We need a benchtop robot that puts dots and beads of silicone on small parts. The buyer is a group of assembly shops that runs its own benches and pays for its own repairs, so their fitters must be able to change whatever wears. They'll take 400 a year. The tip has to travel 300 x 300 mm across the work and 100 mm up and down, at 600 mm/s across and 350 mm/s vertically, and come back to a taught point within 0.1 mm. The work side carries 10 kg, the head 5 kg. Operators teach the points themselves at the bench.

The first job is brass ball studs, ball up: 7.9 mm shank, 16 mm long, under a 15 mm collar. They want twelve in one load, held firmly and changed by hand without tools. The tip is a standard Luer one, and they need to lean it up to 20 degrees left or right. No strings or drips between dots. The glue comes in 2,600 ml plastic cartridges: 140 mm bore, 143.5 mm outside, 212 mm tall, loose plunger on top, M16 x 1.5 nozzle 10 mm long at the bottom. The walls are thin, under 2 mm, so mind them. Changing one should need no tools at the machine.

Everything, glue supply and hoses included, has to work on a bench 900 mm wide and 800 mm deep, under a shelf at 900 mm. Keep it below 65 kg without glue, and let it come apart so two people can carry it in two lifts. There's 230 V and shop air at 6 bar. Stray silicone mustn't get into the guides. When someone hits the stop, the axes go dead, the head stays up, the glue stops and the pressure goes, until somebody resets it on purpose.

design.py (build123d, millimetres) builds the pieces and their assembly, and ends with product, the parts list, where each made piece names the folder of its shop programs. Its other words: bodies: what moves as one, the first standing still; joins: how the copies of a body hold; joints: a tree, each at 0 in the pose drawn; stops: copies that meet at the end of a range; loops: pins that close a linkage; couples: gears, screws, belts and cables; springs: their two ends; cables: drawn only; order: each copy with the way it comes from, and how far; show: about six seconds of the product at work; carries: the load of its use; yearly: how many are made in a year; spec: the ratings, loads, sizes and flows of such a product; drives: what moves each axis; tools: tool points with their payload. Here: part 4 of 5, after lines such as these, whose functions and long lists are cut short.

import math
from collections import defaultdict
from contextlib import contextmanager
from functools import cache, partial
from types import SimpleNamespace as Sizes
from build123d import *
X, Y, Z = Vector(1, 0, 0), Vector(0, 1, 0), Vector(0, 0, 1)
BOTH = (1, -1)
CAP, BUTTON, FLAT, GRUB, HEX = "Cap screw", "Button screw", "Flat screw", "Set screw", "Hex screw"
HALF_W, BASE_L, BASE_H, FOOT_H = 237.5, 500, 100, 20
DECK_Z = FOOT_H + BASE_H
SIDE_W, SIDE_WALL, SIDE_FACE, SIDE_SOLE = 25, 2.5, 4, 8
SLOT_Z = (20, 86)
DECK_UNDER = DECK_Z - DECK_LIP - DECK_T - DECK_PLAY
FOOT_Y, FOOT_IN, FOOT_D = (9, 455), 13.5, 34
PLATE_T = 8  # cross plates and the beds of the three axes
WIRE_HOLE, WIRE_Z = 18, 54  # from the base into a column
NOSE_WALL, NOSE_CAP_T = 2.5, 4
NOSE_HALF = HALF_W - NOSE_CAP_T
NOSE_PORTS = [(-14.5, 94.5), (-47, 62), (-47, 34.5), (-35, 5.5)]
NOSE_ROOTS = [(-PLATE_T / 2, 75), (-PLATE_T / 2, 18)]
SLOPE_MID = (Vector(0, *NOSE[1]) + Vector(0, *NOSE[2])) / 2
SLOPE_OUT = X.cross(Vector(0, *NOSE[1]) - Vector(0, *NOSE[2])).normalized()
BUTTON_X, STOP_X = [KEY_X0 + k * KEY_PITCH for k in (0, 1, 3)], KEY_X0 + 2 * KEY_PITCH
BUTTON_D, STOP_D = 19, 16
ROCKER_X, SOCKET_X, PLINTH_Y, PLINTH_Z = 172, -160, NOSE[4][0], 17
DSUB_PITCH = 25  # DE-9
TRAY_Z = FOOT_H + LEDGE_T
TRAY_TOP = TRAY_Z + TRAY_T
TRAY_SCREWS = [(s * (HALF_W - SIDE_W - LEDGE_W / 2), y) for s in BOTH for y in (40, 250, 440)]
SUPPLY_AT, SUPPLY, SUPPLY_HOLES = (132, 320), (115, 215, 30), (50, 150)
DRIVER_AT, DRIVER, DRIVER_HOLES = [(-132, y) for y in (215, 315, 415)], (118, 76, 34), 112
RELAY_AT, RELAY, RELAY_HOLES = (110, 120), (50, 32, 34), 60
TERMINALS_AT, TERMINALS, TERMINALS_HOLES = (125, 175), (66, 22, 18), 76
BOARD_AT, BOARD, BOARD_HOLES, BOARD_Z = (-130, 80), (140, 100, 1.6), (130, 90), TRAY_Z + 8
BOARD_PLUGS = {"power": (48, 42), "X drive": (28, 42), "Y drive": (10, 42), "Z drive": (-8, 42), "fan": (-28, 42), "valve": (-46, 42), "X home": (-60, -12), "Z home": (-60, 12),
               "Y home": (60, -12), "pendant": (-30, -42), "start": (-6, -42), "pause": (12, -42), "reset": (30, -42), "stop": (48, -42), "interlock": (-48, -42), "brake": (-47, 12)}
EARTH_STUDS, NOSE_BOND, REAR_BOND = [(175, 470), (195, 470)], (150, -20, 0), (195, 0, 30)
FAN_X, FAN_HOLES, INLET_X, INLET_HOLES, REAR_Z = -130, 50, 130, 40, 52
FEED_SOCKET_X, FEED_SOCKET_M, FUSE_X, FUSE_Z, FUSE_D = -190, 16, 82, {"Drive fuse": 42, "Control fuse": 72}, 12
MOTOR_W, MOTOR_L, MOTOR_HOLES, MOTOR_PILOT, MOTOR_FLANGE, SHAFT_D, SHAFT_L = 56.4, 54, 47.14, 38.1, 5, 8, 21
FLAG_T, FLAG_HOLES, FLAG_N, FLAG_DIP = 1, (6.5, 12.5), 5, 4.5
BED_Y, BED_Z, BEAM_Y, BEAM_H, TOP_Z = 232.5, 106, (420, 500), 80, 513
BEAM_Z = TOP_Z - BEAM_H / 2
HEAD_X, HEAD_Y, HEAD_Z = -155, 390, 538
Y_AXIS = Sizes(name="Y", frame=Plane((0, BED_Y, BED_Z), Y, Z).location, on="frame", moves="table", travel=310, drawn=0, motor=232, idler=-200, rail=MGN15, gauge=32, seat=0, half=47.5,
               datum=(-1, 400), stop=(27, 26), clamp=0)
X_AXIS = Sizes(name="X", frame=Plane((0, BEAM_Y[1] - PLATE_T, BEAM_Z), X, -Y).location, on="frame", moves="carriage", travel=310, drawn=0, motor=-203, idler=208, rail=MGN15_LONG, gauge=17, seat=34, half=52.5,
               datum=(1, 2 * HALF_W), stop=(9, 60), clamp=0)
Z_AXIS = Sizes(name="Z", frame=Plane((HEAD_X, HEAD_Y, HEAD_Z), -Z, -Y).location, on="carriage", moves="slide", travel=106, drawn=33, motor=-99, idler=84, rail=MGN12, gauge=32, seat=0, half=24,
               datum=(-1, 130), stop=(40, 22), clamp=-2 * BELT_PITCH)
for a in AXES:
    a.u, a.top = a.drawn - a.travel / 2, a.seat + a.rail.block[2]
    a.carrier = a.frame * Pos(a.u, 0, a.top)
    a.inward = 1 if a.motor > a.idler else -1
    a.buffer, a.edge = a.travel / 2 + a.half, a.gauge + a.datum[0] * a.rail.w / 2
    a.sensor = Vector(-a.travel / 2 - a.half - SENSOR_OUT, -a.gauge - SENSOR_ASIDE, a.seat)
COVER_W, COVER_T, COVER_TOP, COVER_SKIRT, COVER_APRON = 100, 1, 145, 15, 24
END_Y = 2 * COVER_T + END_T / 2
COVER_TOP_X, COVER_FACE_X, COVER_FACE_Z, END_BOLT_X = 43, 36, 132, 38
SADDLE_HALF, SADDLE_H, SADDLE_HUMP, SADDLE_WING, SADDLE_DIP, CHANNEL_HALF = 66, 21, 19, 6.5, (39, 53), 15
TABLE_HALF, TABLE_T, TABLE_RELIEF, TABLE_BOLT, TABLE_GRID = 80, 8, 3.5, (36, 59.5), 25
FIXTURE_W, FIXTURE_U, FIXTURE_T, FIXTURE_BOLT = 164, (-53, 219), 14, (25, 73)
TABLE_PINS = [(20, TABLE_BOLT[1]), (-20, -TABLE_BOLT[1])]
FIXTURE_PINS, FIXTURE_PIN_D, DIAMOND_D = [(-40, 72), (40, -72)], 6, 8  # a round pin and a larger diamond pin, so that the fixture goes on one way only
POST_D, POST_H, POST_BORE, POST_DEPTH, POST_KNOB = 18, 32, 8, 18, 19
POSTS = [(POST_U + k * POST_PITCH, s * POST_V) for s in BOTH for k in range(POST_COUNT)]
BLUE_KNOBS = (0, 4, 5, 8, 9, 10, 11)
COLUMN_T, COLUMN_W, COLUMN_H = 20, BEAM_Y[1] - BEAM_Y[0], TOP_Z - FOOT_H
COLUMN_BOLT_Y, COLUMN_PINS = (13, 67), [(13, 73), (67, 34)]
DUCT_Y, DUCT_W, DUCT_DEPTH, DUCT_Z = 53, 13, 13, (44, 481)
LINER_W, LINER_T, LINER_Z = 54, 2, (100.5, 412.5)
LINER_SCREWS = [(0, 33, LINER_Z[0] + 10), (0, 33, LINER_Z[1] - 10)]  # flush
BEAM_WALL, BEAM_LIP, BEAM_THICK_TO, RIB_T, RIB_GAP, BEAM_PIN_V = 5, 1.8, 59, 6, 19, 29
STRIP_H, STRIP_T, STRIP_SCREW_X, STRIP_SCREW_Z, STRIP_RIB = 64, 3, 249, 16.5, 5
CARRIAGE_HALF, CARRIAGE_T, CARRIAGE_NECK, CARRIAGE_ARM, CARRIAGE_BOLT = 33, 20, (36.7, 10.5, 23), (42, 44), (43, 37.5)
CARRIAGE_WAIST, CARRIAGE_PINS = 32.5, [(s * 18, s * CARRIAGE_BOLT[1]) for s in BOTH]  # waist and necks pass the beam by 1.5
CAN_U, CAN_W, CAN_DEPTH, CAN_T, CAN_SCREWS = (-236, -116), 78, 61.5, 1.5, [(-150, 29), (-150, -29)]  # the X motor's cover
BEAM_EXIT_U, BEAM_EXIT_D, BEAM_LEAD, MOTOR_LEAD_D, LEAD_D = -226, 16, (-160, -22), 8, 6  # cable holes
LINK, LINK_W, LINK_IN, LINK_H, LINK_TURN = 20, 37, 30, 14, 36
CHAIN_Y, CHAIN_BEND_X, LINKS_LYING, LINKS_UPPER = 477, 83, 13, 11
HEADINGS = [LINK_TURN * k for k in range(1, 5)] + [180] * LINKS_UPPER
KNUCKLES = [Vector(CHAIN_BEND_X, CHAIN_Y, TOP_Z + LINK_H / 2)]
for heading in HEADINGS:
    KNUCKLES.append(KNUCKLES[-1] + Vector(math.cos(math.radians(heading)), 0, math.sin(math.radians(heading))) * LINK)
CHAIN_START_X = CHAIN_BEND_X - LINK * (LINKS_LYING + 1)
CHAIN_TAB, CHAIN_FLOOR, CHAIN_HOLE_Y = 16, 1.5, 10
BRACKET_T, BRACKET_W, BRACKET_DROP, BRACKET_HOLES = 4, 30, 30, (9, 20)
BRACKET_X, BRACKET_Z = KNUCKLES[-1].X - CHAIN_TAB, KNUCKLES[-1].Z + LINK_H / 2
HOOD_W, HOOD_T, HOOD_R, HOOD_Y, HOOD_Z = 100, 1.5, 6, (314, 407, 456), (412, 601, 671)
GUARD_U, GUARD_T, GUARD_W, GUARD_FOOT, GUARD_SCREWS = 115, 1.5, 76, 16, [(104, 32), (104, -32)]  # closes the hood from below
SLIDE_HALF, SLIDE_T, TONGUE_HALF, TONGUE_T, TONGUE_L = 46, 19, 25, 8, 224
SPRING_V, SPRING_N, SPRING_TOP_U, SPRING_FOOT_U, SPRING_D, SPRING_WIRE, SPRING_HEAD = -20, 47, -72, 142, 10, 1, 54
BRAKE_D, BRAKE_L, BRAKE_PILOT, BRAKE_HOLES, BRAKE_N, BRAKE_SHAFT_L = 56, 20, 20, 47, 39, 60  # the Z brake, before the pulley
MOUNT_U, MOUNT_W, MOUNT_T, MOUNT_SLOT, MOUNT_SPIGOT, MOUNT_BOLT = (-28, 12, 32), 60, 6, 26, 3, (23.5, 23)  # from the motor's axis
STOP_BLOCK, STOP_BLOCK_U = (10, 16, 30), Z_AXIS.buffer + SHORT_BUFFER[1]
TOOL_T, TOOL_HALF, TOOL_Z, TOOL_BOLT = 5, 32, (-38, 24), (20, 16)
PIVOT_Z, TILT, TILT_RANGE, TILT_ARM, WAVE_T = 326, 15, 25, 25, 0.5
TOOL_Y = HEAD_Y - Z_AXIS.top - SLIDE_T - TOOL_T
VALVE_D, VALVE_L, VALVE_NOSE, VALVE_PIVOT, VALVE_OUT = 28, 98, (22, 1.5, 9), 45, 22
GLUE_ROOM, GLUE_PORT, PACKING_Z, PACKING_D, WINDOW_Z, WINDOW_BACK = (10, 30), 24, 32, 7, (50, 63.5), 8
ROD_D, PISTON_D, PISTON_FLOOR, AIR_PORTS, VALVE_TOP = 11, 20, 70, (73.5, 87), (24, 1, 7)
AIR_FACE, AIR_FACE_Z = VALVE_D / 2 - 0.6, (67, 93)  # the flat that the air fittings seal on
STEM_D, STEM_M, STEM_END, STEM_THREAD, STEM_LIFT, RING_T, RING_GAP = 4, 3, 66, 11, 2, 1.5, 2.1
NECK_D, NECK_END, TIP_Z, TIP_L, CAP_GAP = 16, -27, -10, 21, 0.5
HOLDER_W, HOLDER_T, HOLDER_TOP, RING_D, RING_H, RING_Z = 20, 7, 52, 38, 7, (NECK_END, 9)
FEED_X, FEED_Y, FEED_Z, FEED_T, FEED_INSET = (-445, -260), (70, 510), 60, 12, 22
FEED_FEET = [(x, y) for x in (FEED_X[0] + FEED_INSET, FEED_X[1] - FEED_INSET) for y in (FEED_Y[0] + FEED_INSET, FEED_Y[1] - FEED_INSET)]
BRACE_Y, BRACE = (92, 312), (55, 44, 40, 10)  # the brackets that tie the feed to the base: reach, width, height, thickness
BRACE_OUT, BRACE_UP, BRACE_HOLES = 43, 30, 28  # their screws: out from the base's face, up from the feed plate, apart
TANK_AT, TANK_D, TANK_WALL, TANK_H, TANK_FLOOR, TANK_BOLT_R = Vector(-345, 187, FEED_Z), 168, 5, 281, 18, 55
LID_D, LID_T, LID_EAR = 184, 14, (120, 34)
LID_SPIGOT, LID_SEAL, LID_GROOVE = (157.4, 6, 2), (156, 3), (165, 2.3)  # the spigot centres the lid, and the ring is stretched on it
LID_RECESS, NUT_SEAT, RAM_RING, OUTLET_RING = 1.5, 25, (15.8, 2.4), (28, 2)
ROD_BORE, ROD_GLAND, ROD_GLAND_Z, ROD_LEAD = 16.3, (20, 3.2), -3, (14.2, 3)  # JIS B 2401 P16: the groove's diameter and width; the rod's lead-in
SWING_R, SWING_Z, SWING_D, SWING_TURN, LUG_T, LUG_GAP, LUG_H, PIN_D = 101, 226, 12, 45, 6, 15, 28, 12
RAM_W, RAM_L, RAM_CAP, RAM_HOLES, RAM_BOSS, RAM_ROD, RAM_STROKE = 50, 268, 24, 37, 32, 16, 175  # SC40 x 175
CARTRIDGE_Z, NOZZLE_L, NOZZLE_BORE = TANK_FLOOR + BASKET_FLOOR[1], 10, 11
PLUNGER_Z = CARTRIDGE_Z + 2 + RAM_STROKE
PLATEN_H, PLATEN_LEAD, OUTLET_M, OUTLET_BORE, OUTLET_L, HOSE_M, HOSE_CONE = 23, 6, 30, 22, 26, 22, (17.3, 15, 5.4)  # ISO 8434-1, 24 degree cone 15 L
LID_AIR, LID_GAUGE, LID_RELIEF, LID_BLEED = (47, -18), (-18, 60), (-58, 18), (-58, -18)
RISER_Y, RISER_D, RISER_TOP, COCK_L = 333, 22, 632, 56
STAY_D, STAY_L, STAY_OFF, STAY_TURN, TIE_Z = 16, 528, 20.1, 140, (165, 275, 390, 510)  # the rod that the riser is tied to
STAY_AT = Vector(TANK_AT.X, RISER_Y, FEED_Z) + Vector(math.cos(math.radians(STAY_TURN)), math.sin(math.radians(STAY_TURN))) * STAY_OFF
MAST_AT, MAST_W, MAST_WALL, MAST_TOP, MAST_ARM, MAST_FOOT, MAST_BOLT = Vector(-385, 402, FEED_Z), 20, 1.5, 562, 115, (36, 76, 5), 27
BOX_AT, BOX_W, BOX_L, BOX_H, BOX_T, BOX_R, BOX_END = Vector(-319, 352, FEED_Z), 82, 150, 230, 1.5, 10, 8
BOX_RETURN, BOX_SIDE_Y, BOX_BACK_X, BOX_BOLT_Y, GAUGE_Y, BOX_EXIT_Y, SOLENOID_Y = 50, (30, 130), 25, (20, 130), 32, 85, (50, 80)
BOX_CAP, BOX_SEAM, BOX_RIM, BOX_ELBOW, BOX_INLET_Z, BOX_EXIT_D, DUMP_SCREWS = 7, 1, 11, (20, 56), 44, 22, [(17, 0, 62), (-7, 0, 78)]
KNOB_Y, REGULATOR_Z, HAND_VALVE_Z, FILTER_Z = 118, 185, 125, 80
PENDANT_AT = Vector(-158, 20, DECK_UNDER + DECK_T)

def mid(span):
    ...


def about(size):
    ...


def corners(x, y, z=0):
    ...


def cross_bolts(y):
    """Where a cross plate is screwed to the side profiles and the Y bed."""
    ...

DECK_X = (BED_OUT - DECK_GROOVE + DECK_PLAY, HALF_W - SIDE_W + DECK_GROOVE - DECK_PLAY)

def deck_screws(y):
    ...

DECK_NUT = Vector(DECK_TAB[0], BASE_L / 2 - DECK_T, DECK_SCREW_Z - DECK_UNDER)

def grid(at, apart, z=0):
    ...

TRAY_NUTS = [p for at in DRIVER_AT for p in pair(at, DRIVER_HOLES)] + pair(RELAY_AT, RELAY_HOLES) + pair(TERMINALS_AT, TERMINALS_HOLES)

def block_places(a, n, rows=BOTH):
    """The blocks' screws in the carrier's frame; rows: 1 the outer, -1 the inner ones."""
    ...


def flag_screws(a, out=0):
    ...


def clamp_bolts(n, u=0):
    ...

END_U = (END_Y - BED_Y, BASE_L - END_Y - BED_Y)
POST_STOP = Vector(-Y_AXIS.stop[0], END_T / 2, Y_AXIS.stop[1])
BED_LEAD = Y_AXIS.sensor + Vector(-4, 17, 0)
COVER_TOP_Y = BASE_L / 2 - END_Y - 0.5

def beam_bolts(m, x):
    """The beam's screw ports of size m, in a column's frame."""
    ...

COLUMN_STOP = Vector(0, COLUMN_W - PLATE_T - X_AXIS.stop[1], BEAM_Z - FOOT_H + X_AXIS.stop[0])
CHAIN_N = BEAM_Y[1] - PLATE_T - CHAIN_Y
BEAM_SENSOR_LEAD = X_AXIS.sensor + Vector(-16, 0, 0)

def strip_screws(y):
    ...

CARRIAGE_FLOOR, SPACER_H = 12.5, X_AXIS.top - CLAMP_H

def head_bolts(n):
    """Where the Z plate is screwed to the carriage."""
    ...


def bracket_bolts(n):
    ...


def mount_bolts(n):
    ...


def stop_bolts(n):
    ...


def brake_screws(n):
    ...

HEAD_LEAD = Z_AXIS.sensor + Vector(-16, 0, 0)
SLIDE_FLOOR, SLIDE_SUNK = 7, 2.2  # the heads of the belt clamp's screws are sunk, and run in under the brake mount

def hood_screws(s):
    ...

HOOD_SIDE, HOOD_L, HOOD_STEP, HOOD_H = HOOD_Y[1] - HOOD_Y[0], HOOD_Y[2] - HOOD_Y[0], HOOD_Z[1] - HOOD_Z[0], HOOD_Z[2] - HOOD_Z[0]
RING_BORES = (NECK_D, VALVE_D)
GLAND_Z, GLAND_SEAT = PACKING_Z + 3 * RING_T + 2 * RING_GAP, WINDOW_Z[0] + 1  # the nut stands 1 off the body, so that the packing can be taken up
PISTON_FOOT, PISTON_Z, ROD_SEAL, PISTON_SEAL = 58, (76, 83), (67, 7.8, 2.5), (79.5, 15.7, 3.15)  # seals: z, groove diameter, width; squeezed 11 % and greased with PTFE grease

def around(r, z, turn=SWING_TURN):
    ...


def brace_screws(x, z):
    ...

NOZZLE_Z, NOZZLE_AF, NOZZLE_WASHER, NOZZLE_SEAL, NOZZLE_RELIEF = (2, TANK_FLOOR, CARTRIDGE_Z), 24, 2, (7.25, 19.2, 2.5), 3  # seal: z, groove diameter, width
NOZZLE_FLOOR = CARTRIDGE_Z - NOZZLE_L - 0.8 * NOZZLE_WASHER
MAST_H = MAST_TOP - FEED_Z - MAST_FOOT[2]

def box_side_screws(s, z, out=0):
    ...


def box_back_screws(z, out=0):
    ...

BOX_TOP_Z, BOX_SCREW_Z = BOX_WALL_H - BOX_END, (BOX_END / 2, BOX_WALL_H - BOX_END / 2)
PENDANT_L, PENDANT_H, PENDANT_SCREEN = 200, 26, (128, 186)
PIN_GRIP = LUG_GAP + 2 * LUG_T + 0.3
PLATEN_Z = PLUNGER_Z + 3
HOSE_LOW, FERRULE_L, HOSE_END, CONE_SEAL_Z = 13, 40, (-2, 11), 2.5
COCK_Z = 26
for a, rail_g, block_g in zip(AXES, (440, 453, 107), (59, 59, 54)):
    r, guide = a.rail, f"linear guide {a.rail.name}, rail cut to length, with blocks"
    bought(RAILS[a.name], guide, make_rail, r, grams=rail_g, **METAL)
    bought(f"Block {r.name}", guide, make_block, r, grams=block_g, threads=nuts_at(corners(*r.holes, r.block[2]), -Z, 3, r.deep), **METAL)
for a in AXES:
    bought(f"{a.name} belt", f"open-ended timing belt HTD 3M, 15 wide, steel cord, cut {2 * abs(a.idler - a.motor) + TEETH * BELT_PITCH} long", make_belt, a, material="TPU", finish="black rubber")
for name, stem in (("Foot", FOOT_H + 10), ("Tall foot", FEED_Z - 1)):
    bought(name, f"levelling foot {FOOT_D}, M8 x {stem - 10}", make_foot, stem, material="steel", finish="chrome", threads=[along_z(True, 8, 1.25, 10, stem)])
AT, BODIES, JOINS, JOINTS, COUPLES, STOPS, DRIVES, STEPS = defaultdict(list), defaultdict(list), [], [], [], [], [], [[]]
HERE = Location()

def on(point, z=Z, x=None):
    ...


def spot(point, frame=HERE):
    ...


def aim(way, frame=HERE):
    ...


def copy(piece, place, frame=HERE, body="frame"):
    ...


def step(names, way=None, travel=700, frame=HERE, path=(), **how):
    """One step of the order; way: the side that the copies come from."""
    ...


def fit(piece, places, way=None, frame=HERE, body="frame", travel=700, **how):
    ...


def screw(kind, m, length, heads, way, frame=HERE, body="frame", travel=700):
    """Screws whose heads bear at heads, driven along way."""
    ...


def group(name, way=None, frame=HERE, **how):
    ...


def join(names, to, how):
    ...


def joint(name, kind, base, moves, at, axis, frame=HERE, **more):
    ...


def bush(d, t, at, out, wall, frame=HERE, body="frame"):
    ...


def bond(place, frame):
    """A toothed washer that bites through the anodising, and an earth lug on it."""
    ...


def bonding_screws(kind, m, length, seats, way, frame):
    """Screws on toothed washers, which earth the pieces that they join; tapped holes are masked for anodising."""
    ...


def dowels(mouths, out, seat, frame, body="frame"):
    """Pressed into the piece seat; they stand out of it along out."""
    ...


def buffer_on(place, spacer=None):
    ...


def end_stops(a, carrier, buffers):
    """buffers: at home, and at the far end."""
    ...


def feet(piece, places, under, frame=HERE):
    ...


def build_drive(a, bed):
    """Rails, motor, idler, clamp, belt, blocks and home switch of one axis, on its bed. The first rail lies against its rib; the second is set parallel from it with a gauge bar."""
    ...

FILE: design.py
def build_carrier(a, piece, pins=()):
    with group(piece.lower(), Z, a.frame):
        name, = fit(piece, [HERE], None, a.carrier, a.moves)
        if pins:
            dowels(pins, Z, name, a.carrier, a.moves)
        fit("Home flag", [(-a.half, a.sensor.Y, 0)], -X, a.carrier, a.moves)
        screw(BUTTON, 3, 6, flag_screws(a, FLAG_T), X, a.carrier, a.moves)
    return name


# Base
BASE, TRAY, REAR = Pos(0, 0, FOOT_H), Pos(0, 0, TRAY_Z), Pos(0, BASE_L, FOOT_H)
SIDES = {1: ("Side profile", "Column"), -1: ("Side profile left", "Column left")}
with group("base"):
    front, = fit("Front plate", [BASE])
    sides = {s: fit(SIDES[s][0], [(s * HALF_W, 0, FOOT_H)], Y)[0] for s in BOTH}
    bush(WIRE_HOLE, SIDE_WALL, (SIDE_W - HALF_W, BEAM_Y[0] + DUCT_Y, WIRE_Z), X, sides[-1], BASE)
    bonding_screws(CAP, 5, 20, cross_bolts(-PLATE_T)[:4], Y, BASE)
    for s in BOTH:
        for y in COLUMN_BOLT_Y:
            fit("T nut", [on((s * HALF_W, BEAM_Y[0] + y, FOOT_H + z), s * X, Y) for z in SLOT_Z], Y)
    feet("Foot", [(s * (HALF_W - FOOT_IN), y) for s in BOTH for y in FOOT_Y], FOOT_H)
with group("electrics", Z):
    tray, = fit("Floor tray", [TRAY])
    join(fit("Standoff", grid(BOARD_AT, BOARD_HOLES), -Z, TRAY) + fit("Earth stud", EARTH_STUDS, -Z, TRAY) + fit("Clinch nut", [on(p, -Z) for p in TRAY_NUTS], -Z, TRAY), tray, "press")  # clinched
    for piece, z in (("Nut M4", 0), ("Earth lug", 3.2), ("Toothed lock washer", 4), ("Nut M4", 4.5)):
        fit(piece, [(*p, TRAY_TOP + z) for p in EARTH_STUDS], Z)
    fit("Power supply", [(*SUPPLY_AT, TRAY_TOP)], Z)
    screw(BUTTON, 4, 5, grid(SUPPLY_AT, SUPPLY_HOLES), Z, TRAY)  # the supply takes 3 at most
    for piece, places in (("Stepper driver", DRIVER_AT), ("Stop relay", [RELAY_AT]), ("Terminal strip", [TERMINALS_AT])):
        fit(piece, [(*p, TRAY_TOP) for p in places], Z)
    screw(BUTTON, 4, 8, [(x, y, TRAY_TOP + 3) for x, y, _ in TRAY_NUTS], -Z)
    fit("Motion board", [(*BOARD_AT, BOARD_Z)], Z)
    screw(BUTTON, 3, 6, grid(BOARD_AT, BOARD_HOLES, BOARD_Z + BOARD[2]), -Z)
screw(BUTTON, 4, 6, [(*p, TRAY_TOP) for p in TRAY_SCREWS], -Z)

# Y axis
a = Y_AXIS

with group("Y axis", Z):
    bed, = fit("Y bed", [a.frame])
    bush(LEAD_D, PLATE_T, BED_LEAD, Z, bed, a.frame)
    build_drive(a, bed)
    saddle = build_carrier(a, "Saddle", [(*p, SADDLE_H) for p in TABLE_PINS])
    screw(CAP, 3, 10, block_places(a, SADDLE_WING), -Z, a.carrier, "table")
    screw(CAP, 4, 12, clamp_bolts(SADDLE_HUMP - 4), -Z, a.carrier, "table")
    buffers = []
    for end, place, spacer in (("front", Pos(0, END_Y, BED_Z), None), ("rear", Pos(0, BASE_L - END_Y, BED_Z) * Rot(0, 0, 180), "Y buffer spacer")):
        with group(f"{end} cover post", Z):
            fit("Cover post", [place])
            buffers.append(buffer_on(place * on(POST_STOP, Y), spacer))
    end_stops(a, saddle, buffers)
    screw(CAP, 4, 16, [(u, s * END_BOLT_X, -PLATE_T) for u in END_U for s in BOTH], Z, a.frame)
screw(CAP, 5, 20, cross_bolts(-PLATE_T)[4:], Y, BASE)
decks, FEED_SOCKET = [], REAR * on((FEED_SOCKET_X, PLATE_T, REAR_Z), Y)
for s in BOTH:  # with the rear plate off they slide out, and lay the electrics open
    with group(f"deck {len(decks) + 1}", Y):
        place = Pos(s * mid(DECK_X), BASE_L / 2, DECK_UNDER)
        decks += fit("Deck panel", [place])
        join(fit("Clinch nut", [on(DECK_NUT, -Y)], -Y, place), decks[-1], "press")  # clinched after anodising
with group("rear plate", Y):
    fit("Rear plate", [REAR])
    fit("Fan", [on((FAN_X, 0, REAR_Z), -Y, X)], -Y, REAR)
    screw(CAP, 4, 20, [(FAN_X + x, -15, REAR_Z + z) for x, z, _ in corners(FAN_HOLES, FAN_HOLES)], Y, REAR)
    fit("Mains inlet", [on((INLET_X, PLATE_T, REAR_Z), Y, -X)], Y, REAR)
    screw(CAP, 3, 10, [(INLET_X + x, PLATE_T + 3, REAR_Z) for x in about(INLET_HOLES)], -Y, REAR)
    bond(on(REAR_BOND, -Y), REAR)
    screw(BUTTON, 4, 8, [Vector(REAR_BOND) - 1.3 * Y], Y, REAR)
    fit("Feed socket", [FEED_SOCKET], Y)
    for piece, z in FUSE_Z.items():
        fit(piece, [on((FUSE_X, PLATE_T, z), Y, X)], Y, REAR)
        fit(f"Panel nut M{FUSE_D}", [on((FUSE_X, 0, z), -Y)], -Y, REAR)
bonding_screws(CAP, 5, 20, cross_bolts(PLATE_T), -Y, REAR)
bonding_screws(BUTTON, 4, 16, deck_screws(PLATE_T), -Y, REAR)

# Nose
SOCKET = on((SOCKET_X, PLINTH_Y + NOSE_WALL, FOOT_H + PLINTH_Z), -Y, X)
ROCKER = on((ROCKER_X, PLINTH_Y, FOOT_H + PLINTH_Z), -Y, X)
KEYS = {x: BASE * on(SLOPE_MID + X * x, SLOPE_OUT, X) for x in (*BUTTON_X, STOP_X)}
with group("nose", -Y):
    nose, = fit("Nose", [BASE])
    screw(BUTTON, 4, 8, [NOSE_BOND], Z, BASE)
    bond(Pos(NOSE_BOND) * Pos(0, 0, NOSE_WALL), BASE)
    fit("Nut M4", [Vector(NOSE_BOND) + Z * (NOSE_WALL + 1.3)], Z, BASE, travel=12)
    fit("Push button", [KEYS[x] for x in BUTTON_X], SLOPE_OUT)
    step([copy(piece, KEYS[STOP_X]) for piece in ("Stop body", "Stop head")], SLOPE_OUT)
    for x, place in KEYS.items():
        fit(f"Panel nut M{STOP_D if x == STOP_X else BUTTON_D}", [(0, 0, -NOSE_WALL - 3)], -Z, place)
    join(fit("Power switch", [ROCKER], -Y), nose, "snap")
    fit("Pendant socket", [SOCKET], Y)
    fit("Jack post", [(x, 0, NOSE_WALL) for x in about(DSUB_PITCH)], Z, SOCKET)
for s in BOTH:
    fit("Nose cap", [(s * mid((NOSE_HALF, HALF_W)) - NOSE_CAP_T / 2, 0, FOOT_H)], s * X)
    screw(BUTTON, 3, 10, [(s * HALF_W, y, z) for y, z in NOSE_PORTS + NOSE_ROOTS], -s * X, BASE)

# Y cover, table and fixture
COVER, TABLE = Pos(0, BASE_L / 2, COVER_TOP), a.carrier * Pos(0, 0, SADDLE_H)
FIXTURE = TABLE * Pos(0, 0, TABLE_T)
fit("Y cover", [COVER], Z)
screw(BUTTON, 3, 6, corners(2 * COVER_TOP_X, 2 * COVER_TOP_Y), -Z, COVER)
for s in BOTH:
    screw(BUTTON, 3, 6, [(x * COVER_FACE_X, s * BASE_L / 2, COVER_FACE_Z - COVER_TOP) for x in BOTH], -s * Y, COVER)
with group("table", Z):
    table, = fit("Table", [TABLE], body="table")
    round_pin, diamond_pin = (Vector(p) for p in FIXTURE_PINS)
    join(fit("Dowel 6x14", [round_pin], Z, TABLE, "table") + fit("Diamond pin", [on(diamond_pin, Z, round_pin - diamond_pin)], Z, TABLE, "table"), table, "press")
screw(CAP, 4, 12, corners(2 * TABLE_BOLT[0], 2 * TABLE_BOLT[1], TABLE_T - 4.2), -Z, TABLE, "table")
with group("fixture", Z):
    fit("Fixture plate", [FIXTURE], body="table")
    fit("Post", [(*p, FIXTURE_T) for p in POSTS], Z, FIXTURE, "table")
    screw(FLAT, 5, 25, [(*p, 0) for p in POSTS], Z, FIXTURE, "table")
    fit("Workpiece", [(*p, FIXTURE_T + POST_H) for p in POSTS], Z, FIXTURE, "table")
    for k, (u, v) in enumerate(POSTS):
        fit("Blue knob" if k in BLUE_KNOBS else "Red knob", [on((u - POST_BORE / 2 + 0.05 - 6, v, FIXTURE_T + POST_KNOB), -X)], None, FIXTURE, "table", path=[-8 * X, 100 * Z])
screw(CAP, 5, 16, corners(2 * FIXTURE_BOLT[0], 2 * FIXTURE_BOLT[1], FIXTURE_T - 5.2), -Z, FIXTURE, "table")

# Bridge with the X axis
a, columns, buffers = X_AXIS, {}, {}
with group("bridge", Z):
    beam, = fit("Beam", [a.frame])
    bush(LEAD_D, RIB_T, BEAM_SENSOR_LEAD, Z, beam, a.frame)
    bush(MOTOR_LEAD_D, PLATE_T, (*BEAM_LEAD, -PLATE_T), -Z, beam, a.frame)
    bush(BEAM_EXIT_D, BEAM_WALL, (BEAM_EXIT_U, BEAM_H / 2, CHAIN_N), Y, beam, a.frame)
    for s in BOTH:
        dowels([(s * HALF_W, side * BEAM_PIN_V, -PLATE_T / 2) for side in BOTH], s * X, beam, a.frame)
    build_drive(a, beam)
    fit("Pillar", [on((*p, -PLATE_T), -Z) for p in CAN_SCREWS], -Z, a.frame)
    fit("Motor cover", [(0, 0, -PLATE_T - CAN_DEPTH)], -Z, a.frame)
    screw(BUTTON, 4, 8, [(*p, -PLATE_T - CAN_DEPTH) for p in CAN_SCREWS], Z, a.frame)
    fit("Clamp spacer", [a.carrier], -Y, body="carriage")
    carriage = build_carrier(a, "Carriage", [(*p, CARRIAGE_ARM[1]) for p in CARRIAGE_PINS])
    screw(CAP, 3, 16, block_places(a, CARRIAGE_FLOOR), -Z, a.carrier, "carriage")
    screw(CAP, 4, 40, clamp_bolts(CARRIAGE_T - 10), -Z, a.carrier, "carriage")
    for s in BOTH:
        foot = Pos(s * HALF_W, BEAM_Y[0], FOOT_H)
        with group(SIDES[s][1].lower(), s * X):
            columns[s], = fit(SIDES[s][1], [foot])
            fit("Column liner", [on((0, COLUMN_W / 2, mid(LINER_Z)), s * X, Y)], -s * X, foot)
            screw(FLAT, 3, 8, LINER_SCREWS, s * X, foot)
            buffers[s] = buffer_on(foot * on(COLUMN_STOP, -s * X), "X buffer spacer")
        for m in (3, 4):
            screw(BUTTON, m, 30, beam_bolts(m, s * COLUMN_T), -s * X, foot)
end_stops(a, carriage, (buffers[-1], buffers[1]))
for s in BOTH:  # the dowels square the bridge before the screws draw it tight
    join(fit("Dowel 4x24", [on((s * COLUMN_T, y, z), -s * X) for y, z in COLUMN_PINS], s * X, Pos(s * HALF_W, BEAM_Y[0], FOOT_H)), columns[s], "press")
for s in BOTH:
    screw(CAP, 6, 20, [(s * (COLUMN_T - 6), y, z) for y in COLUMN_BOLT_Y for z in SLOT_Z], -s * X, Pos(s * HALF_W, BEAM_Y[0], FOOT_H))
    join(fit("Top strip", [(s * (HALF_W - SIDE_W / 2), 0, DECK_Z)], Z, travel=20), sides[s], "snap")
    join(fit("Side strip", [on((s * HALF_W, 0, FOOT_H + z), s * X, -s * Z) for z in SLOT_Z], s * X), sides[s], "snap")
STRIP = Pos(0, BEAM_Y[0], BEAM_Z)
fit("Beam strip", [STRIP], -Y)
screw(BUTTON, 4, 10, strip_screws(-STRIP_T), Y, STRIP)

# Head with the Z axis
a = Z_AXIS
BRAKE_AT = a.frame * Pos(a.motor, 0, 0)
BRACKET, CHAIN_END = Pos(BRACKET_X, HEAD_Y + PLATE_T, BRACKET_Z), Pos(KNUCKLES[-1]) * Rot(0, 180, 0)
with group("head", -Y):
    bed, = fit("Z plate", [a.frame], body="carriage")
    bush(MOTOR_LEAD_D, PLATE_T, HEAD_LEAD, Z, bed, a.frame, "carriage")
    build_drive(a, bed)
    buffers = []
    for place, turn in zip(stop_bolts(0)[::-1], (0, 180)):
        with group(f"Z stop {len(buffers) + 1}", Z, a.frame):
            fit("Stop block", [Pos(place) * Rot(0, 0, turn)], None, a.frame, "carriage")
            buffers += fit("Short buffer", [on((STOP_BLOCK[0] / 2, 0, a.stop[1]), X)], X, a.frame * Pos(place) * Rot(0, 0, turn), "carriage")
    screw(CAP, 4, 16, stop_bolts(-PLATE_T), Z, a.frame, "carriage")
    fit("Brake mount", [HERE], Z, BRAKE_AT, "carriage")
    screw(CAP, 4, 30, mount_bolts(MOUNT_BOLT[1]), -Z, BRAKE_AT, "carriage")
    step([copy("Brake body", (0, 0, BRAKE_N), BRAKE_AT, "carriage"), copy("Brake disc", (0, 0, BRAKE_N), BRAKE_AT, "Z rotor")], Z, frame=BRAKE_AT)
    screw(CAP, 3, 25, brake_screws(BRAKE_N + BRAKE_L), -Z, BRAKE_AT, "carriage")
    end_stops(a, build_carrier(a, "Z slide"), buffers)
    screw(CAP, 3, 10, block_places(a, SLIDE_FLOOR), -Z, a.carrier, "slide")
    screw(BUTTON, 4, 10, clamp_bolts(SLIDE_T - SLIDE_SUNK, a.clamp), -Z, a.carrier, "slide")
    SPRING_ENDS = [Vector(SPRING_TOP_U, SPRING_V, SPRING_N), Vector(a.u + SPRING_FOOT_U, SPRING_V, SPRING_N)]
    for end, length, seat, body in zip(SPRING_ENDS, (20, 30), (BRAKE_N, a.top + SLIDE_T), ("carriage", "slide")):
        with group(f"spring pin on {body}", Z, a.frame):
            screw(CAP, 4, length, [(end.X, end.Y, SPRING_HEAD)], -Z, a.frame, body)
            fit("Thin nut M4", [(end.X, end.Y, seat)], -Z, a.frame, body)
    spring, = fit("Balance spring", [on(SPRING_ENDS[0] + 2 * X, X)], -Y, a.frame, "carriage")
    with group("chain bracket", Y):
        fit("Chain bracket", [BRACKET], body="carriage")
        fit("Chain end", [CHAIN_END], -Z, body="carriage")
        screw(BUTTON, 3, 5, [(BRACKET_X, CHAIN_Y + s * CHAIN_HOLE_Y, BRACKET_Z - CHAIN_FLOOR) for s in BOTH], Z, body="carriage")
    screw(BUTTON, 4, 10, bracket_bolts(-PLATE_T - BRACKET_T), Z, a.frame, "carriage")
screw(BUTTON, 4, 16, head_bolts(0), -Z, a.frame, "carriage")
fit("Belt guard", [HERE], X, a.frame, "carriage", travel=115)
screw(BUTTON, 3, 6, [(*p, GUARD_T) for p in GUARD_SCREWS], -Z, a.frame, "carriage")

fit("Chain start", [(CHAIN_START_X, CHAIN_Y, KNUCKLES[0].Z)], Z, travel=30)
screw(BUTTON, 3, 6, [(CHAIN_START_X + LINK - CHAIN_TAB, CHAIN_Y + s * CHAIN_HOLE_Y, TOP_Z + CHAIN_FLOOR) for s in BOTH], -Z)
for k in range(LINKS_LYING):
    fit("Chain link", [(CHAIN_START_X + LINK * (k + 1), CHAIN_Y, KNUCKLES[0].Z)], in_place="threaded")
for k, (knuckle, heading) in enumerate(zip(KNUCKLES, HEADINGS)):
    fit("Chain link", [Pos(knuckle) * Rot(0, -heading, 0)], body=f"link {k}", in_place="threaded")
    now = LINK_TURN * (k < 5)
    joint(f"knuckle {k}", "hinge", f"link {k - 1}" if k else "frame", f"link {k}", knuckle, -Y, limp=k > 0, range=[-now - 2, LINK_TURN - now + 2])

# Valve, holder and hood
PIVOT = Pos(HEAD_X, TOOL_Y, PIVOT_Z)
VALVE = PIVOT * Rot(0, TILT, 0) * Pos(0, -VALVE_OUT, -VALVE_PIVOT)
AIR_FITTINGS = [VALVE * on((0, -AIR_FACE, z), -Y, X) for z in AIR_PORTS]
GLUE_FITTING = VALVE * on((VALVE_D / 2, 0, GLUE_PORT), X, Z)
tool_plate, = fit("Tool plate", [PIVOT], -Y, body="slide")
screw(FLAT, 4, 12, [(s * TOOL_BOLT[0], 0, TOOL_BOLT[1]) for s in BOTH], Y, PIVOT, "slide")
with group("valve in its holder", -Y):
    with group("valve"):
        valve_body, = fit("Valve body", [VALVE], body="holder")
        for k in range(3):
            z = PACKING_Z + k * (RING_T + RING_GAP)
            fit("Packing ring", [(0, 0, z)], Z, VALVE, "holder")
            if k < 2:
                fit("Stem seal", [(0, 0, z + RING_T + RING_GAP / 2)], Z, VALVE, "holder")
        fit("Gland nut", [HERE], None, VALVE, "holder", path=[(WINDOW_Z[0] - GLAND_Z + 0.3) * Z, 60 * X])
        with group("stem", -Z, VALVE):
            stem, = fit("Valve stem", [VALVE], body="stem")
            seat, = fit("Valve seat", [HERE], Z, VALVE, "holder")
        fit("Thin nut M3", [(0, 0, PISTON_FOOT - 1.5)], Z, VALVE, "stem")  # locks the stem in the piston once the stroke is set
        with group("piston", Z, VALVE):
            piston, = fit("Piston", [VALVE], body="stem")
            fit("Rod seal", [(0, 0, ROD_SEAL[0])], -Z, VALVE, "stem")
            fit("Piston seal", [(0, 0, PISTON_SEAL[0])], Z, VALVE, "stem")
        with group("valve lid", Z, VALVE):
            fit("Valve lid", [(0, 0, VALVE_L)], None, VALVE, "holder")
            fit("Cap seal", [(0, 0, VALVE_L - 1)], -Z, VALVE, "holder")
        fit("Valve cap", [HERE], -Z, VALVE, "holder")
    fit("Valve holder", [HERE], -Z, VALVE, "holder")
    fit("Holder screw", [on((0, -bore / 2 - 14, z + RING_H / 2), -Y) for z, bore in zip(RING_Z, RING_BORES)], -Y, VALVE, "holder")
    with group("tip adapter", -Z, VALVE):
        adapter, = fit("Tip adapter", [(0, 0, NECK_END)], None, VALVE, "holder")
        fit("Tip seal", [(0, 0, NECK_END + 0.75)], Z, VALVE, "holder")
    join(fit("Tip", [(0, 0, NECK_END + TIP_Z)], -Z, VALVE, "holder"), adapter, "press")
    fit("Tip nut", [(0, 0, NECK_END)], -Z, VALVE, "holder")
    fit("Air elbow", [HERE], Z, AIR_FITTINGS[0], "holder")
    step([copy(piece, HERE, AIR_FITTINGS[1], "holder") for piece in ("Speed control", "Speed knob")], Z, frame=AIR_FITTINGS[1])  # sets how fast the valve shuts and sucks back
    fit("Tube elbow", [HERE], Z, GLUE_FITTING, "holder")
heads = [Vector(0, VALVE_OUT + TOOL_T, z) for z in (VALVE_PIVOT, VALVE_PIVOT - TILT_ARM)]
fit("Wave washer M5", [on(p, Y) for p in heads], Y, VALVE, "holder")
pivot_screws = screw(CAP, 5, 12, [p + Y * WAVE_T for p in heads], -Y, VALVE, "holder")
joint("tilt", "hinge", "slide", "holder", (0, 0, 0), Y, PIVOT, range=[-TILT_RANGE - TILT, TILT_RANGE - TILT], holds_by=[pivot_screws[1], tool_plate])
joint("valve", "slide", "holder", "stem", (0, 0, PISTON_Z[0]), -Z, VALVE, range=[0, STEM_LIFT])
STOPS += [{"joint": "valve", "at": 0, "between": [stem, seat]}, {"joint": "valve", "at": STEM_LIFT, "between": [piston, valve_body]}]
DRIVES.append({"joint": "valve", "by": [valve_body, piston], "rated": 130, "peak": 188, "speed": 100})  # 6 bar under and over a piston of 20
HOOD = Pos(HEAD_X, HOOD_Y[0], HOOD_Z[0])
with group("hood", Z):
    hood, = fit("Hood", [HOOD], body="carriage")
    join(fit("Hood side", [HERE], -X, HOOD, "carriage") + fit("Hood top", [(0, 0, HOOD_H)], Z, HOOD, "carriage"), hood, "weld")  # TIG, ground flush
for s in BOTH:
    screw(BUTTON, 3, 6, hood_screws(s), -s * X, HOOD, "carriage")

# Pendant
PLUGS = [SOCKET * Pos(0, 0, NOSE_WALL + 4.5), on(PENDANT_AT + Z * PENDANT_H / 2, -Y, X)]
pendant = step([copy(piece, PENDANT_AT) for piece in ("Pendant", "Pendant screen")], Z)
join(pendant[:1], decks[1], "rests")
fit("Pendant plug", PLUGS, -Y)
FERRITE = on((SOCKET_X, -79, 66), (0, 2, 3))
fit("Ferrite", [FERRITE], -Y)

# Feed
TANK, BOX, MAST = Pos(TANK_AT), Pos(BOX_AT), Pos(MAST_AT + Z * MAST_FOOT[2])
LID = TANK * Pos(0, 0, TANK_H) * Rot(0, 0, SWING_TURN)
RAM_AT, COCK_AT = LID * Pos(0, 0, LID_T) * Rot(0, 0, 90), Pos(TANK_AT.X, RISER_Y, RISER_TOP)
SWINGS = [TANK * Rot(0, 0, SWING_TURN + 90 * k) * Pos(SWING_R, 0, SWING_Z) for k in range(4)]
RAM_PORTS = [RAM_AT * Pos(RAM_W / 2, 0, z) for z in (RAM_CAP / 2, RAM_L - RAM_CAP / 2)]
RAM_FITTING, REGULATOR = RAM_PORTS[0] * on((0, 0, 0), X, Y), RAM_PORTS[1] * on((0, 0, 0), X, -Z)
TOP_FITTING, COUPLING, TUBE_TIE = BOX * on((*BOX_ELBOW, BOX_H), Z, -X), on((-370, 300, 110), X), Vector(TANK_AT.X, RISER_Y, 741)
fit("Feed bracket", [(-HALF_W, y, FEED_Z) for y in BRACE_Y], -X)
screw(CAP, 5, 16, brace_screws(-HALF_W - BRACE[3], FEED_Z + BRACE_UP), X)
with group("feed", -X):
    fit("Feed plate", [TANK])
    feet("Tall foot", FEED_FEET, FEED_Z - FEED_T)
    fit("Box floor", [BOX], Z)
    screw(CAP, 6, 16, [(0, y, BOX_END) for y in BOX_BOLT_Y], -Z, BOX)
    fit("Solenoid valve", [(0, 0, BOX_END)], Z, BOX)
    screw(CAP, 3, 25, [(0, y, BOX_END + 18) for y in SOLENOID_Y], -Z, BOX)
    with group("air box", Z):
        bush(BOX_EXIT_D, BOX_T, (0, 0, BOX_INLET_Z), -Y, fit("Box case", [BOX])[0], BOX)
        fit("Dump valve", [HERE], Y, BOX)
        screw(BUTTON, 3, 6, DUMP_SCREWS, Y, BOX)
        bush(BOX_EXIT_D, BOX_END, (0, BOX_EXIT_Y, BOX_H), Z, fit("Box top", [(0, 0, BOX_TOP_Z)], Z, BOX)[0], BOX)
        for s in BOTH:
            screw(BUTTON, 3, 6, box_side_screws(s, BOX_SCREW_Z[1], BOX_T)[:1 + (s > 0)], -s * X, BOX)
        fit("Gauge", [(0, GAUGE_Y, BOX_H)], Z, BOX)
        fit("Box elbow", [TOP_FITTING], Z)
    for s in BOTH:
        screw(BUTTON, 3, 6, box_side_screws(s, BOX_SCREW_Z[0], BOX_T)[:1 + (s > 0)], -s * X, BOX)
    with group("air box back", Y):
        fit("Box back", [BOX])
        for piece, z in (("Air regulator", REGULATOR_Z), ("Hand valve", HAND_VALVE_Z)):
            fit(piece, [on((BOX_T - BOX_W / 2, KNOB_Y, z), -X, Y)], X, BOX)
            fit(f"Panel nut M{BUTTON_D}", [on((-BOX_W / 2, KNOB_Y, z), -X)], -X, BOX)
        fit("Air filter", [on((0, BOX_L, FILTER_Z), Y, X)], Y, BOX)
        fit(f"Panel nut M{BUTTON_D}", [on((0, BOX_L - BOX_T, FILTER_Z), -Y)], -Y, BOX)
    screw(BUTTON, 3, 6, [p for z in BOX_SCREW_Z for p in box_back_screws(z, BOX_T)], -Y, BOX)
    screw(BUTTON, 3, 6, [box_side_screws(-1, z, BOX_T)[1] for z in BOX_SCREW_Z], X, BOX)
    with group("gallows", Z):
        mast_foot, = fit("Mast foot", [MAST_AT])
        post, = fit("Mast post", [MAST], Z)
        end = 0, MAST_ARM - MAST_W / 2, MAST_H - MAST_W / 2
        arm, = fit("Mast arm", [on(end, -Y, -X)], Y, MAST)
        join([mast_foot, arm], post, "weld")  # MIG
        join(fit("Tube plug", [on(end, Y, X)], Y, MAST), arm, "press")
    screw(CAP, 6, 16, [(0, s * MAST_BOLT, 0) for s in BOTH], -Z, MAST, travel=40)
    with group("tank", Z):
        shell, = fit("Tank shell", [TANK])
        floor, = fit("Tank floor", [TANK], -Z)
        join([floor], shell, "weld")  # TIG from both sides, so that no gap is left to rust; pressure tight, dressed flush
        for swing in SWINGS:
            for y in (LUG_GAP / 2 + LUG_T, -LUG_GAP / 2):
                join(fit("Tank lug", [on((0, y, 0), -Y, X)], X, swing), shell, "weld")
        for swing in SWINGS:
            fit("Eye bolt", [HERE], X, swing)
            pin = swing * on((0, -LUG_GAP / 2 - LUG_T, 0), -Y, Z)
            fit("Clevis pin", [HERE], Z, pin)
            fit("Pin clip", [(0, 0, -PIN_GRIP - 1.1)], -X, pin)
        with group("outlet", -Z):
            fit("Outlet", [TANK])
            fit("Outlet seal", [(0, 0, 1.25)], Z, TANK)
    fit("Washer M6", around(TANK_BOLT_R, -FEED_T - 1.6), -Z, TANK)
    screw(CAP, 6, 20, around(TANK_BOLT_R, -FEED_T - 1.6), Z, TANK)
    fit("Riser stay", [STAY_AT], Z)
    screw(CAP, 6, 20, [STAY_AT - FEED_T * Z], Z)
    with group("riser", -Z):
        riser, = fit("Riser hose", [(TANK_AT.X, TANK_AT.Y, 0)])
        fit("Cone seal", [(0, 0, CONE_SEAL_Z - OUTLET_L)], Z, TANK)
    join(fit("Riser tie", [Pos(TANK_AT.X, RISER_Y, z) * Rot(0, 0, STAY_TURN) for z in TIE_Z], in_place="tied"), riser, "tie")
    join(fit("Mast tie", [on((0, y, MAST_H - MAST_W / 2), Y, X) for y in (60, 85)], None, MAST, in_place="tied"), arm, "tie")
    with group("basket", Z):
        sleeve, = fit("Sleeve", [(0, 0, CARTRIDGE_Z)], None, TANK)
        basket = fit("Sleeve floor", [(0, 0, TANK_FLOOR)], -Z, TANK)
        join(basket, sleeve, "weld")  # TIG
        join(basket, floor, "rests")
        with group("cartridge", Z):
            cartridge = step([copy("Cartridge", (0, 0, CARTRIDGE_Z), TANK), copy("Plunger", (0, 0, PLUNGER_Z), TANK, "ram")])
            with group("nozzle adapter", -Z):
                fit("Nozzle adapter", [TANK])
                fit("Nozzle washer", [(0, 0, NOZZLE_FLOOR)], Z, TANK)
                fit("Nozzle seal", [(0, 0, NOZZLE_SEAL[0])], -Z, TANK)
    with group("lid", Z):
        fit("Tank lid", [LID])
        fit("Ram seal", [(0, 0, ROD_GLAND_Z)], Z, LID)
        ram = step([copy("Ram barrel", RAM_AT), copy("Ram rod", RAM_AT, body="ram"), copy("Ram foot", RAM_AT), copy("Ram head", (0, 0, RAM_L - RAM_CAP), RAM_AT)], Z)
        heads = corners(RAM_HOLES, RAM_HOLES, -LID_SPIGOT[1] - 1)
        fit("Bonded washer", heads, -Z, LID)
        screw(CAP, 6, 30, heads, Z, LID)
        platen, = fit("Platen", [(0, 0, PLATEN_Z)], -Z, TANK, "ram")
        fit("Lid seal", [(0, 0, LID_GROOVE[1] / 2)], -Z, LID)
        fit("Ram elbow", [HERE], Z, RAM_FITTING)
        for piece, place in (("Tube stud", LID_AIR), ("Relief valve", LID_RELIEF), ("Bleed valve", LID_BLEED), ("Tank gauge", LID_GAUGE)):
            fit(piece, [Pos(*place, LID_T) * Rot(0, 0, -SWING_TURN)], Z, LID)
        fit("Ram regulator", [HERE], Z, REGULATOR)
    join(cartridge[:1], basket[0], "rests")
    join([platen], cartridge[1], "rests")  # the platen only pushes the plunger, and leaves it behind on its way up
    fit("Wing nut", [swing * Pos(0, 0, TANK_H + LID_T - LID_RECESS - SWING_Z) * Rot(0, 0, turn) for swing, turn in zip(SWINGS, (120, 20, 155, 110))], Z)
    fit("Cock washer", [(0, 0, HOSE_END[1])], Z, COCK_AT)
    cock = step([copy("Cock body", COCK_AT), *(copy(piece, (0, 0, COCK_Z), COCK_AT, "cock") for piece in ("Cock ball", "Cock grip"))], Z)
    join(cock[2:], cock[1], "press")  # a vinyl sleeve, pushed on the lever
    fit("Tube union", [(0, 0, COCK_L)], Z, COCK_AT)
    fit("Tube tie", [TUBE_TIE], in_place="tied")
    fit("Tube coupling", [COUPLING], Z, travel=60)
brace_heads = brace_screws(-HALF_W - BRACE_OUT, FEED_Z + BRACE[3])  # these come out for the two lifts
fit("Cap screw M6x20", [on(p) for p in brace_heads[:2]], path=[30 * Z, -300 * Y])  # from the front, under the tank's lug
screw(CAP, 6, 20, brace_heads[2:], -Z)
fit("Feed plug", [FEED_SOCKET], Y)
joint("ram", "slide", "frame", "ram", (0, 0, RAM_CAP), -Z, RAM_AT, range=[0, RAM_STROKE])
joint("cock", "hinge", "frame", "cock", (0, 0, COCK_Z), X, COCK_AT, range=[0, 90], holds_by=[cock[0], cock[1]])
DRIVES.append({"joint": "ram", "by": ram[:2], "rated": 750, "peak": 880, "speed": 50})  # 6 and 7 bar on a bore of 40; a hand valve works it, not the controller


# ---------------------------------------------------------------- cables and hoses

CABLES = []
BROWN, BLUE_WIRE, EARTH, RED, DARK, GREY = (f"{colour} plastic" for colour in ("brown", "blue", "green", "red", "black", "grey"))


def within(frame, *point):
    return (frame * Pos(point)).position


def lay(d, finish, points):
    CABLES.append({"d": d, "finish": finish, "through": [[body, spot(at), aim(way.normalized())] for body, at, way in points]})


def straight(d, corners, body="frame"):
    """The points of a run from corner to corner, each corner rounded to 3.3 diameters."""
    corners = [Vector(c) for c in corners]
    points = [(body, corners[0], corners[1] - corners[0])]
    for before, at, after in zip(corners, corners[1:], corners[2:]):
        come, go = (at - before).normalized(), (after - at).normalized()
        back = 3.3 * d * math.tan(math.radians(come.get_angle(go)) / 2)
        points += [(body, at - come * back, come), (body, at + go * back, go)]
    return points + [(body, corners[-1], corners[-1] - corners[-2])]


def flowing(start, first, between, end, last):
    """The points of a free hose: it leaves start along first and reaches end along last. Each point is (body, place)."""
    places = [Vector(p) for _, p in (start, *between, end)]
    ways = [first, *((b - a).normalized() + (c - b).normalized() for a, b, c in zip(places, places[1:], places[2:])), last]
    return [(body, at, way) for (body, _), at, way in zip((start, *between, end), places, ways)]


def fixed(*places, body="frame"):
    return [(body, p) for p in places]


def wire(d, finish, *corners):
    lay(d, finish, straight(d, corners))

def hop(start, end, z, *between):
    """The corners of a wire that rises from a terminal to the height z, and drops on to another."""
    return [start, *(above(p, z) for p in (start, *between, end)), end]


def twin(d, corners, apart):
    """The red and the black core of a pair."""
    for finish, s in ((RED, 1), (DARK, -1)):
        wire(d, finish, *(Vector(c) + Vector(apart) * s / 2 for c in corners))


def terminal(at, size, x):
    return at[0] + x, at[1] + size / 2 + 4, TRAY_TOP + 16


def plug(name):
    return BOARD_AT[0] + BOARD_PLUGS[name][0], BOARD_AT[1] + BOARD_PLUGS[name][1], BOARD_Z + BOARD[2] + (10 if name == "power" else 6)


def above(point, z):
    return Vector(*tuple(point)[:2], z)


def supply(k):
    """The supply's screws: 4 live, 3 neutral, 2 earth, 1 to -1 minus, -2 to -4 plus."""
    return SUPPLY_AT[0] + 9.5 * k, SUPPLY_AT[1] + SUPPLY[1] / 2 - 7, TRAY_TOP + 18


strip, relay = partial(terminal, TERMINALS_AT, TERMINALS[1]), partial(terminal, RELAY_AT, RELAY[1])
DRIVERS = {name: partial(terminal, at, DRIVER[1]) for name, at in zip("XZY", DRIVER_AT)}

# Mains, in double-insulated wires. Earth comes to the first stud; the second bonds the nose and the rear plate, which carry the mains parts
pin_y, pin_z, tab_y, tab_z = BASE_L + PLATE_T - 27, FOOT_H + REAR_Z + 5, PLINTH_Y + 17.1, FOOT_H + PLINTH_Z
LUG, BOND = (Vector(*p, TRAY_TOP + 3.6) for p in EARTH_STUDS)
nose_lug, rear_lug = within(BASE, *NOSE_BOND) + Vector(-4, 0, NOSE_WALL + 0.9), within(REAR, *REAR_BOND) + Vector(0, -0.9, -4)
wire(2.5, BROWN, (INLET_X + 7, pin_y, pin_z), (INLET_X + 7, 460, pin_z), (200, 460, pin_z), (200, 70, pin_z), (ROCKER_X + 2, 25, tab_z), (ROCKER_X + 2, tab_y, tab_z))
wire(2.5, BROWN, (ROCKER_X - 2, tab_y, tab_z), (ROCKER_X - 2, 25, tab_z), (195, 70, 72), (195, 400, 72), above(supply(4), 72), supply(4))
wire(2.5, BLUE_WIRE, (INLET_X - 7, pin_y, pin_z), (INLET_X - 7, 450, pin_z), above(supply(3), pin_z), supply(3))
wire(2.5, EARTH, (INLET_X, pin_y, pin_z), (INLET_X, 470, pin_z), (150, 470, LUG.Z), LUG - 4 * X)
wire(2.5, EARTH, LUG - 4 * Y, LUG - 24 * Y, (151, 445, 66), above(supply(2), 66), supply(2))
wire(2.5, EARTH, nose_lug, nose_lug - 14 * X, above(nose_lug - 14 * X, 44), (nose_lug.X - 14, 30, 44), (204, 90, 50), (204, 425, 50), BOND - 22 * Y, BOND - 4 * Y)
wire(2.5, EARTH, rear_lug, (rear_lug.X, 496, 38), (rear_lug.X, 484, LUG.Z), BOND + 4 * Y)

# 24 V: the strip's ways are plus behind the 2 A fuse at x = 25 and 15, plus behind the 10 A fuse and the relay at 5 and -5, minus at -15 and -25.
# The relay's are the drivers' contact at -20 and -12, the holding contact at -4 and 4, and the coil at 12 and 20
for screw_k, z, lane, end in zip((-4, -3), FUSE_Z.values(), (66, 72), (relay(-20), strip(15))):
    inlet, outlet = (within(REAR, FUSE_X + x, PLATE_T - 34, z) for x in (3, -3))
    wire(2.5, RED, supply(screw_k), above(supply(screw_k), inlet.Z), inlet - 22 * Y, inlet)
    wire(2.5, RED, outlet, outlet - 22 * Y, (lane, 410, outlet.Z), (lane, end[1] + 15, outlet.Z), above(end, outlet.Z), end)
wire(2.5, DARK, *hop(supply(-1), strip(-25), 62))
wire(2.5, RED, *hop(relay(-12), strip(5), 56))
for k, driver in enumerate(DRIVERS.values()):
    for finish, x, screw_x, lane in ((RED, -5, 42, -60), (DARK, -15, 34, -66)):
        wire(2, finish, *hop(strip(x), driver(screw_x), 52 + 3 * k, (lane, 205), (lane, driver(0)[1])))
for finish, x, aside in ((RED, 25, 2.5), (DARK, -25, -2.5)):
    wire(2, finish, *hop(strip(x), Vector(plug("power")) + X * aside, 58, (60, 185 + aside)))


def key_tab(x, across, row):
    """A tab behind the key at x, and the start of its wire."""
    tab = within(KEYS[x], 4 * across, 3 * row, -28 if x == STOP_X else -24)
    return tab, tab - SLOPE_OUT * 4


# Panel: the lower contact of each button and of the stop tells the board
for name, x in zip(("start", "pause", "reset", "stop"), (*BUTTON_X, STOP_X)):
    lane = 20 if x == BUTTON_X[0] else x
    for finish, s in ((RED, 1), (DARK, -1)):
        end = Vector(plug(name)) + X * s * 1.25
        wire(1.3, finish, *key_tab(x, s, -1), (lane + s, -13, 60), (lane + s, 14 + s, 58), (end.X + 20, 14 + s, 58), above(end, 58), end)

# Interlock: 24 V from the board, through the stop's upper contact, then through the reset button's or the relay's own, to the coil and back to the board
RESET_X, interlock = BUTTON_X[2], [Vector(plug("interlock")) + X * s * 2 for s in (-1, 1)]
wire(1.3, RED, *key_tab(STOP_X, -1, 1), (STOP_X - 4, -8, 63), (STOP_X - 4, 19, 55), (interlock[0].X + 20, 19, 55), above(interlock[0], 55), interlock[0])
for x, across, end in ((STOP_X, 1, relay(-4)), (RESET_X, -1, relay(-4)), (RESET_X, 1, relay(12))):
    wire(1.3, RED, *key_tab(x, across, 1), (x + 4 * across, 20, 63), above(end, 63), end)
wire(1.3, RED, *hop(relay(4), relay(12), 50, (relay(8)[0], relay(8)[1] + 14)))
wire(1.3, RED, *hop(relay(12), interlock[1], 53, (100, 152), (60, 152), (-50, 100), (-150, 60)))
wire(1.3, DARK, *hop(relay(20), strip(-25), 50))
socket = within(SOCKET, 0, 0, -9)
wire(3.5, GREY, socket, socket + 26 * Y, (SOCKET_X, 12, 62), above(plug("pendant"), 62), plug("pendant"))
twin(1.3, [(FAN_X - 22, BASE_L - 15, FOOT_H + REAR_Z + 24), (FAN_X - 22, 460, FOOT_H + REAR_Z + 24), above(plug("fan"), 96), plug("fan")], (2, 0, 0))

# Step and direction, and the Y axis
for k, (name, driver) in enumerate(DRIVERS.items()):
    wire(3, GREY, *hop(plug(name + " drive"), driver(-38), 68 + 4 * k))
MOTOR_PLUG = MOTOR_W / 2 + 6, 0, 7 - MOTOR_L - PLATE_T
y_motor = within(Y_AXIS.frame * Pos(Y_AXIS.motor, 0, 0) * Rot(0, 0, 180), *MOTOR_PLUG)
wire(4.5, DARK, DRIVERS["Y"](10), above(DRIVERS["Y"](10), 76), (-80, 425, 76), (-62, 398, 52), (0, 398, y_motor.Z), y_motor)
y_lead, y_switch = within(Y_AXIS.frame, *BED_LEAD), within(Y_AXIS.frame, *(Y_AXIS.sensor + Vector(0, 6.7, 12)))
wire(2.5, GREY, y_switch, above(y_lead, y_switch.Z), above(y_lead, 54), (0, 68, 54), above(plug("Y home"), 54), plug("Y home"))

# Up the left column: the two motor leads at the back of its duct, the leads of two switches and the brake before them
DUCT_X, DUCT_AT = -HALF_W - (LINER_T + DUCT_DEPTH) / 2, BEAM_Y[0] + DUCT_Y


MOTOR_LAYER, SWITCH_LAYER, SWITCH_LEG = -2, 3, Vector(-3, 5, 7.5)


def climb(start, z, y, layer, top):
    """From a terminal across the base at the height z, and up the column to top, y behind the duct's middle."""
    low = FOOT_H + WIRE_Z + layer
    return [start, above(start, z), (-195, DUCT_AT + y - 60, z), (-195, DUCT_AT + y, low), (DUCT_X + layer, DUCT_AT + y, low), (DUCT_X + layer, DUCT_AT + y, top)]


x_lead, x_motor = within(X_AXIS.frame, *BEAM_LEAD, 0), within(X_AXIS.frame * Pos(X_AXIS.motor, 0, 0), *MOTOR_PLUG)
wire(4.5, DARK, *climb(DRIVERS["X"](10), 82, 2.4, MOTOR_LAYER, x_lead.Z), (x_lead.X, DUCT_AT + 2.4, x_lead.Z), (x_lead.X, 514, x_lead.Z), (-128, 514, x_lead.Z), (-128, x_motor.Y, x_motor.Z), x_motor)
x_hole, x_switch = within(X_AXIS.frame, *BEAM_SENSOR_LEAD), within(X_AXIS.frame, *(X_AXIS.sensor + SWITCH_LEG))
wire(2.5, GREY, *climb(plug("X home"), 86, 3, SWITCH_LAYER, x_hole.Z - 8), (x_hole.X, DUCT_AT - 3, x_hole.Z), (x_hole.X, x_switch.Y, x_hole.Z), x_switch)


def through_chain(y):
    return [(f"link {k}", *(within(Pos(knuckle) * Rot(0, -heading, 0), LINK / 2, y, 0), Vector(math.cos(math.radians(heading)), 0, math.sin(math.radians(heading)))))
            for k, (knuckle, heading) in enumerate(zip(KNUCKLES, HEADINGS))]


z_motor = within(Z_AXIS.frame * Pos(Z_AXIS.motor, 0, 0) * Rot(0, 0, -90), MOTOR_W / 2 + 3, 8, MOTOR_PLUG[2])
z_hole, z_switch = within(Z_AXIS.frame, *HEAD_LEAD) - 1.2 * Z, within(Z_AXIS.frame, *(Z_AXIS.sensor + SWITCH_LEG))
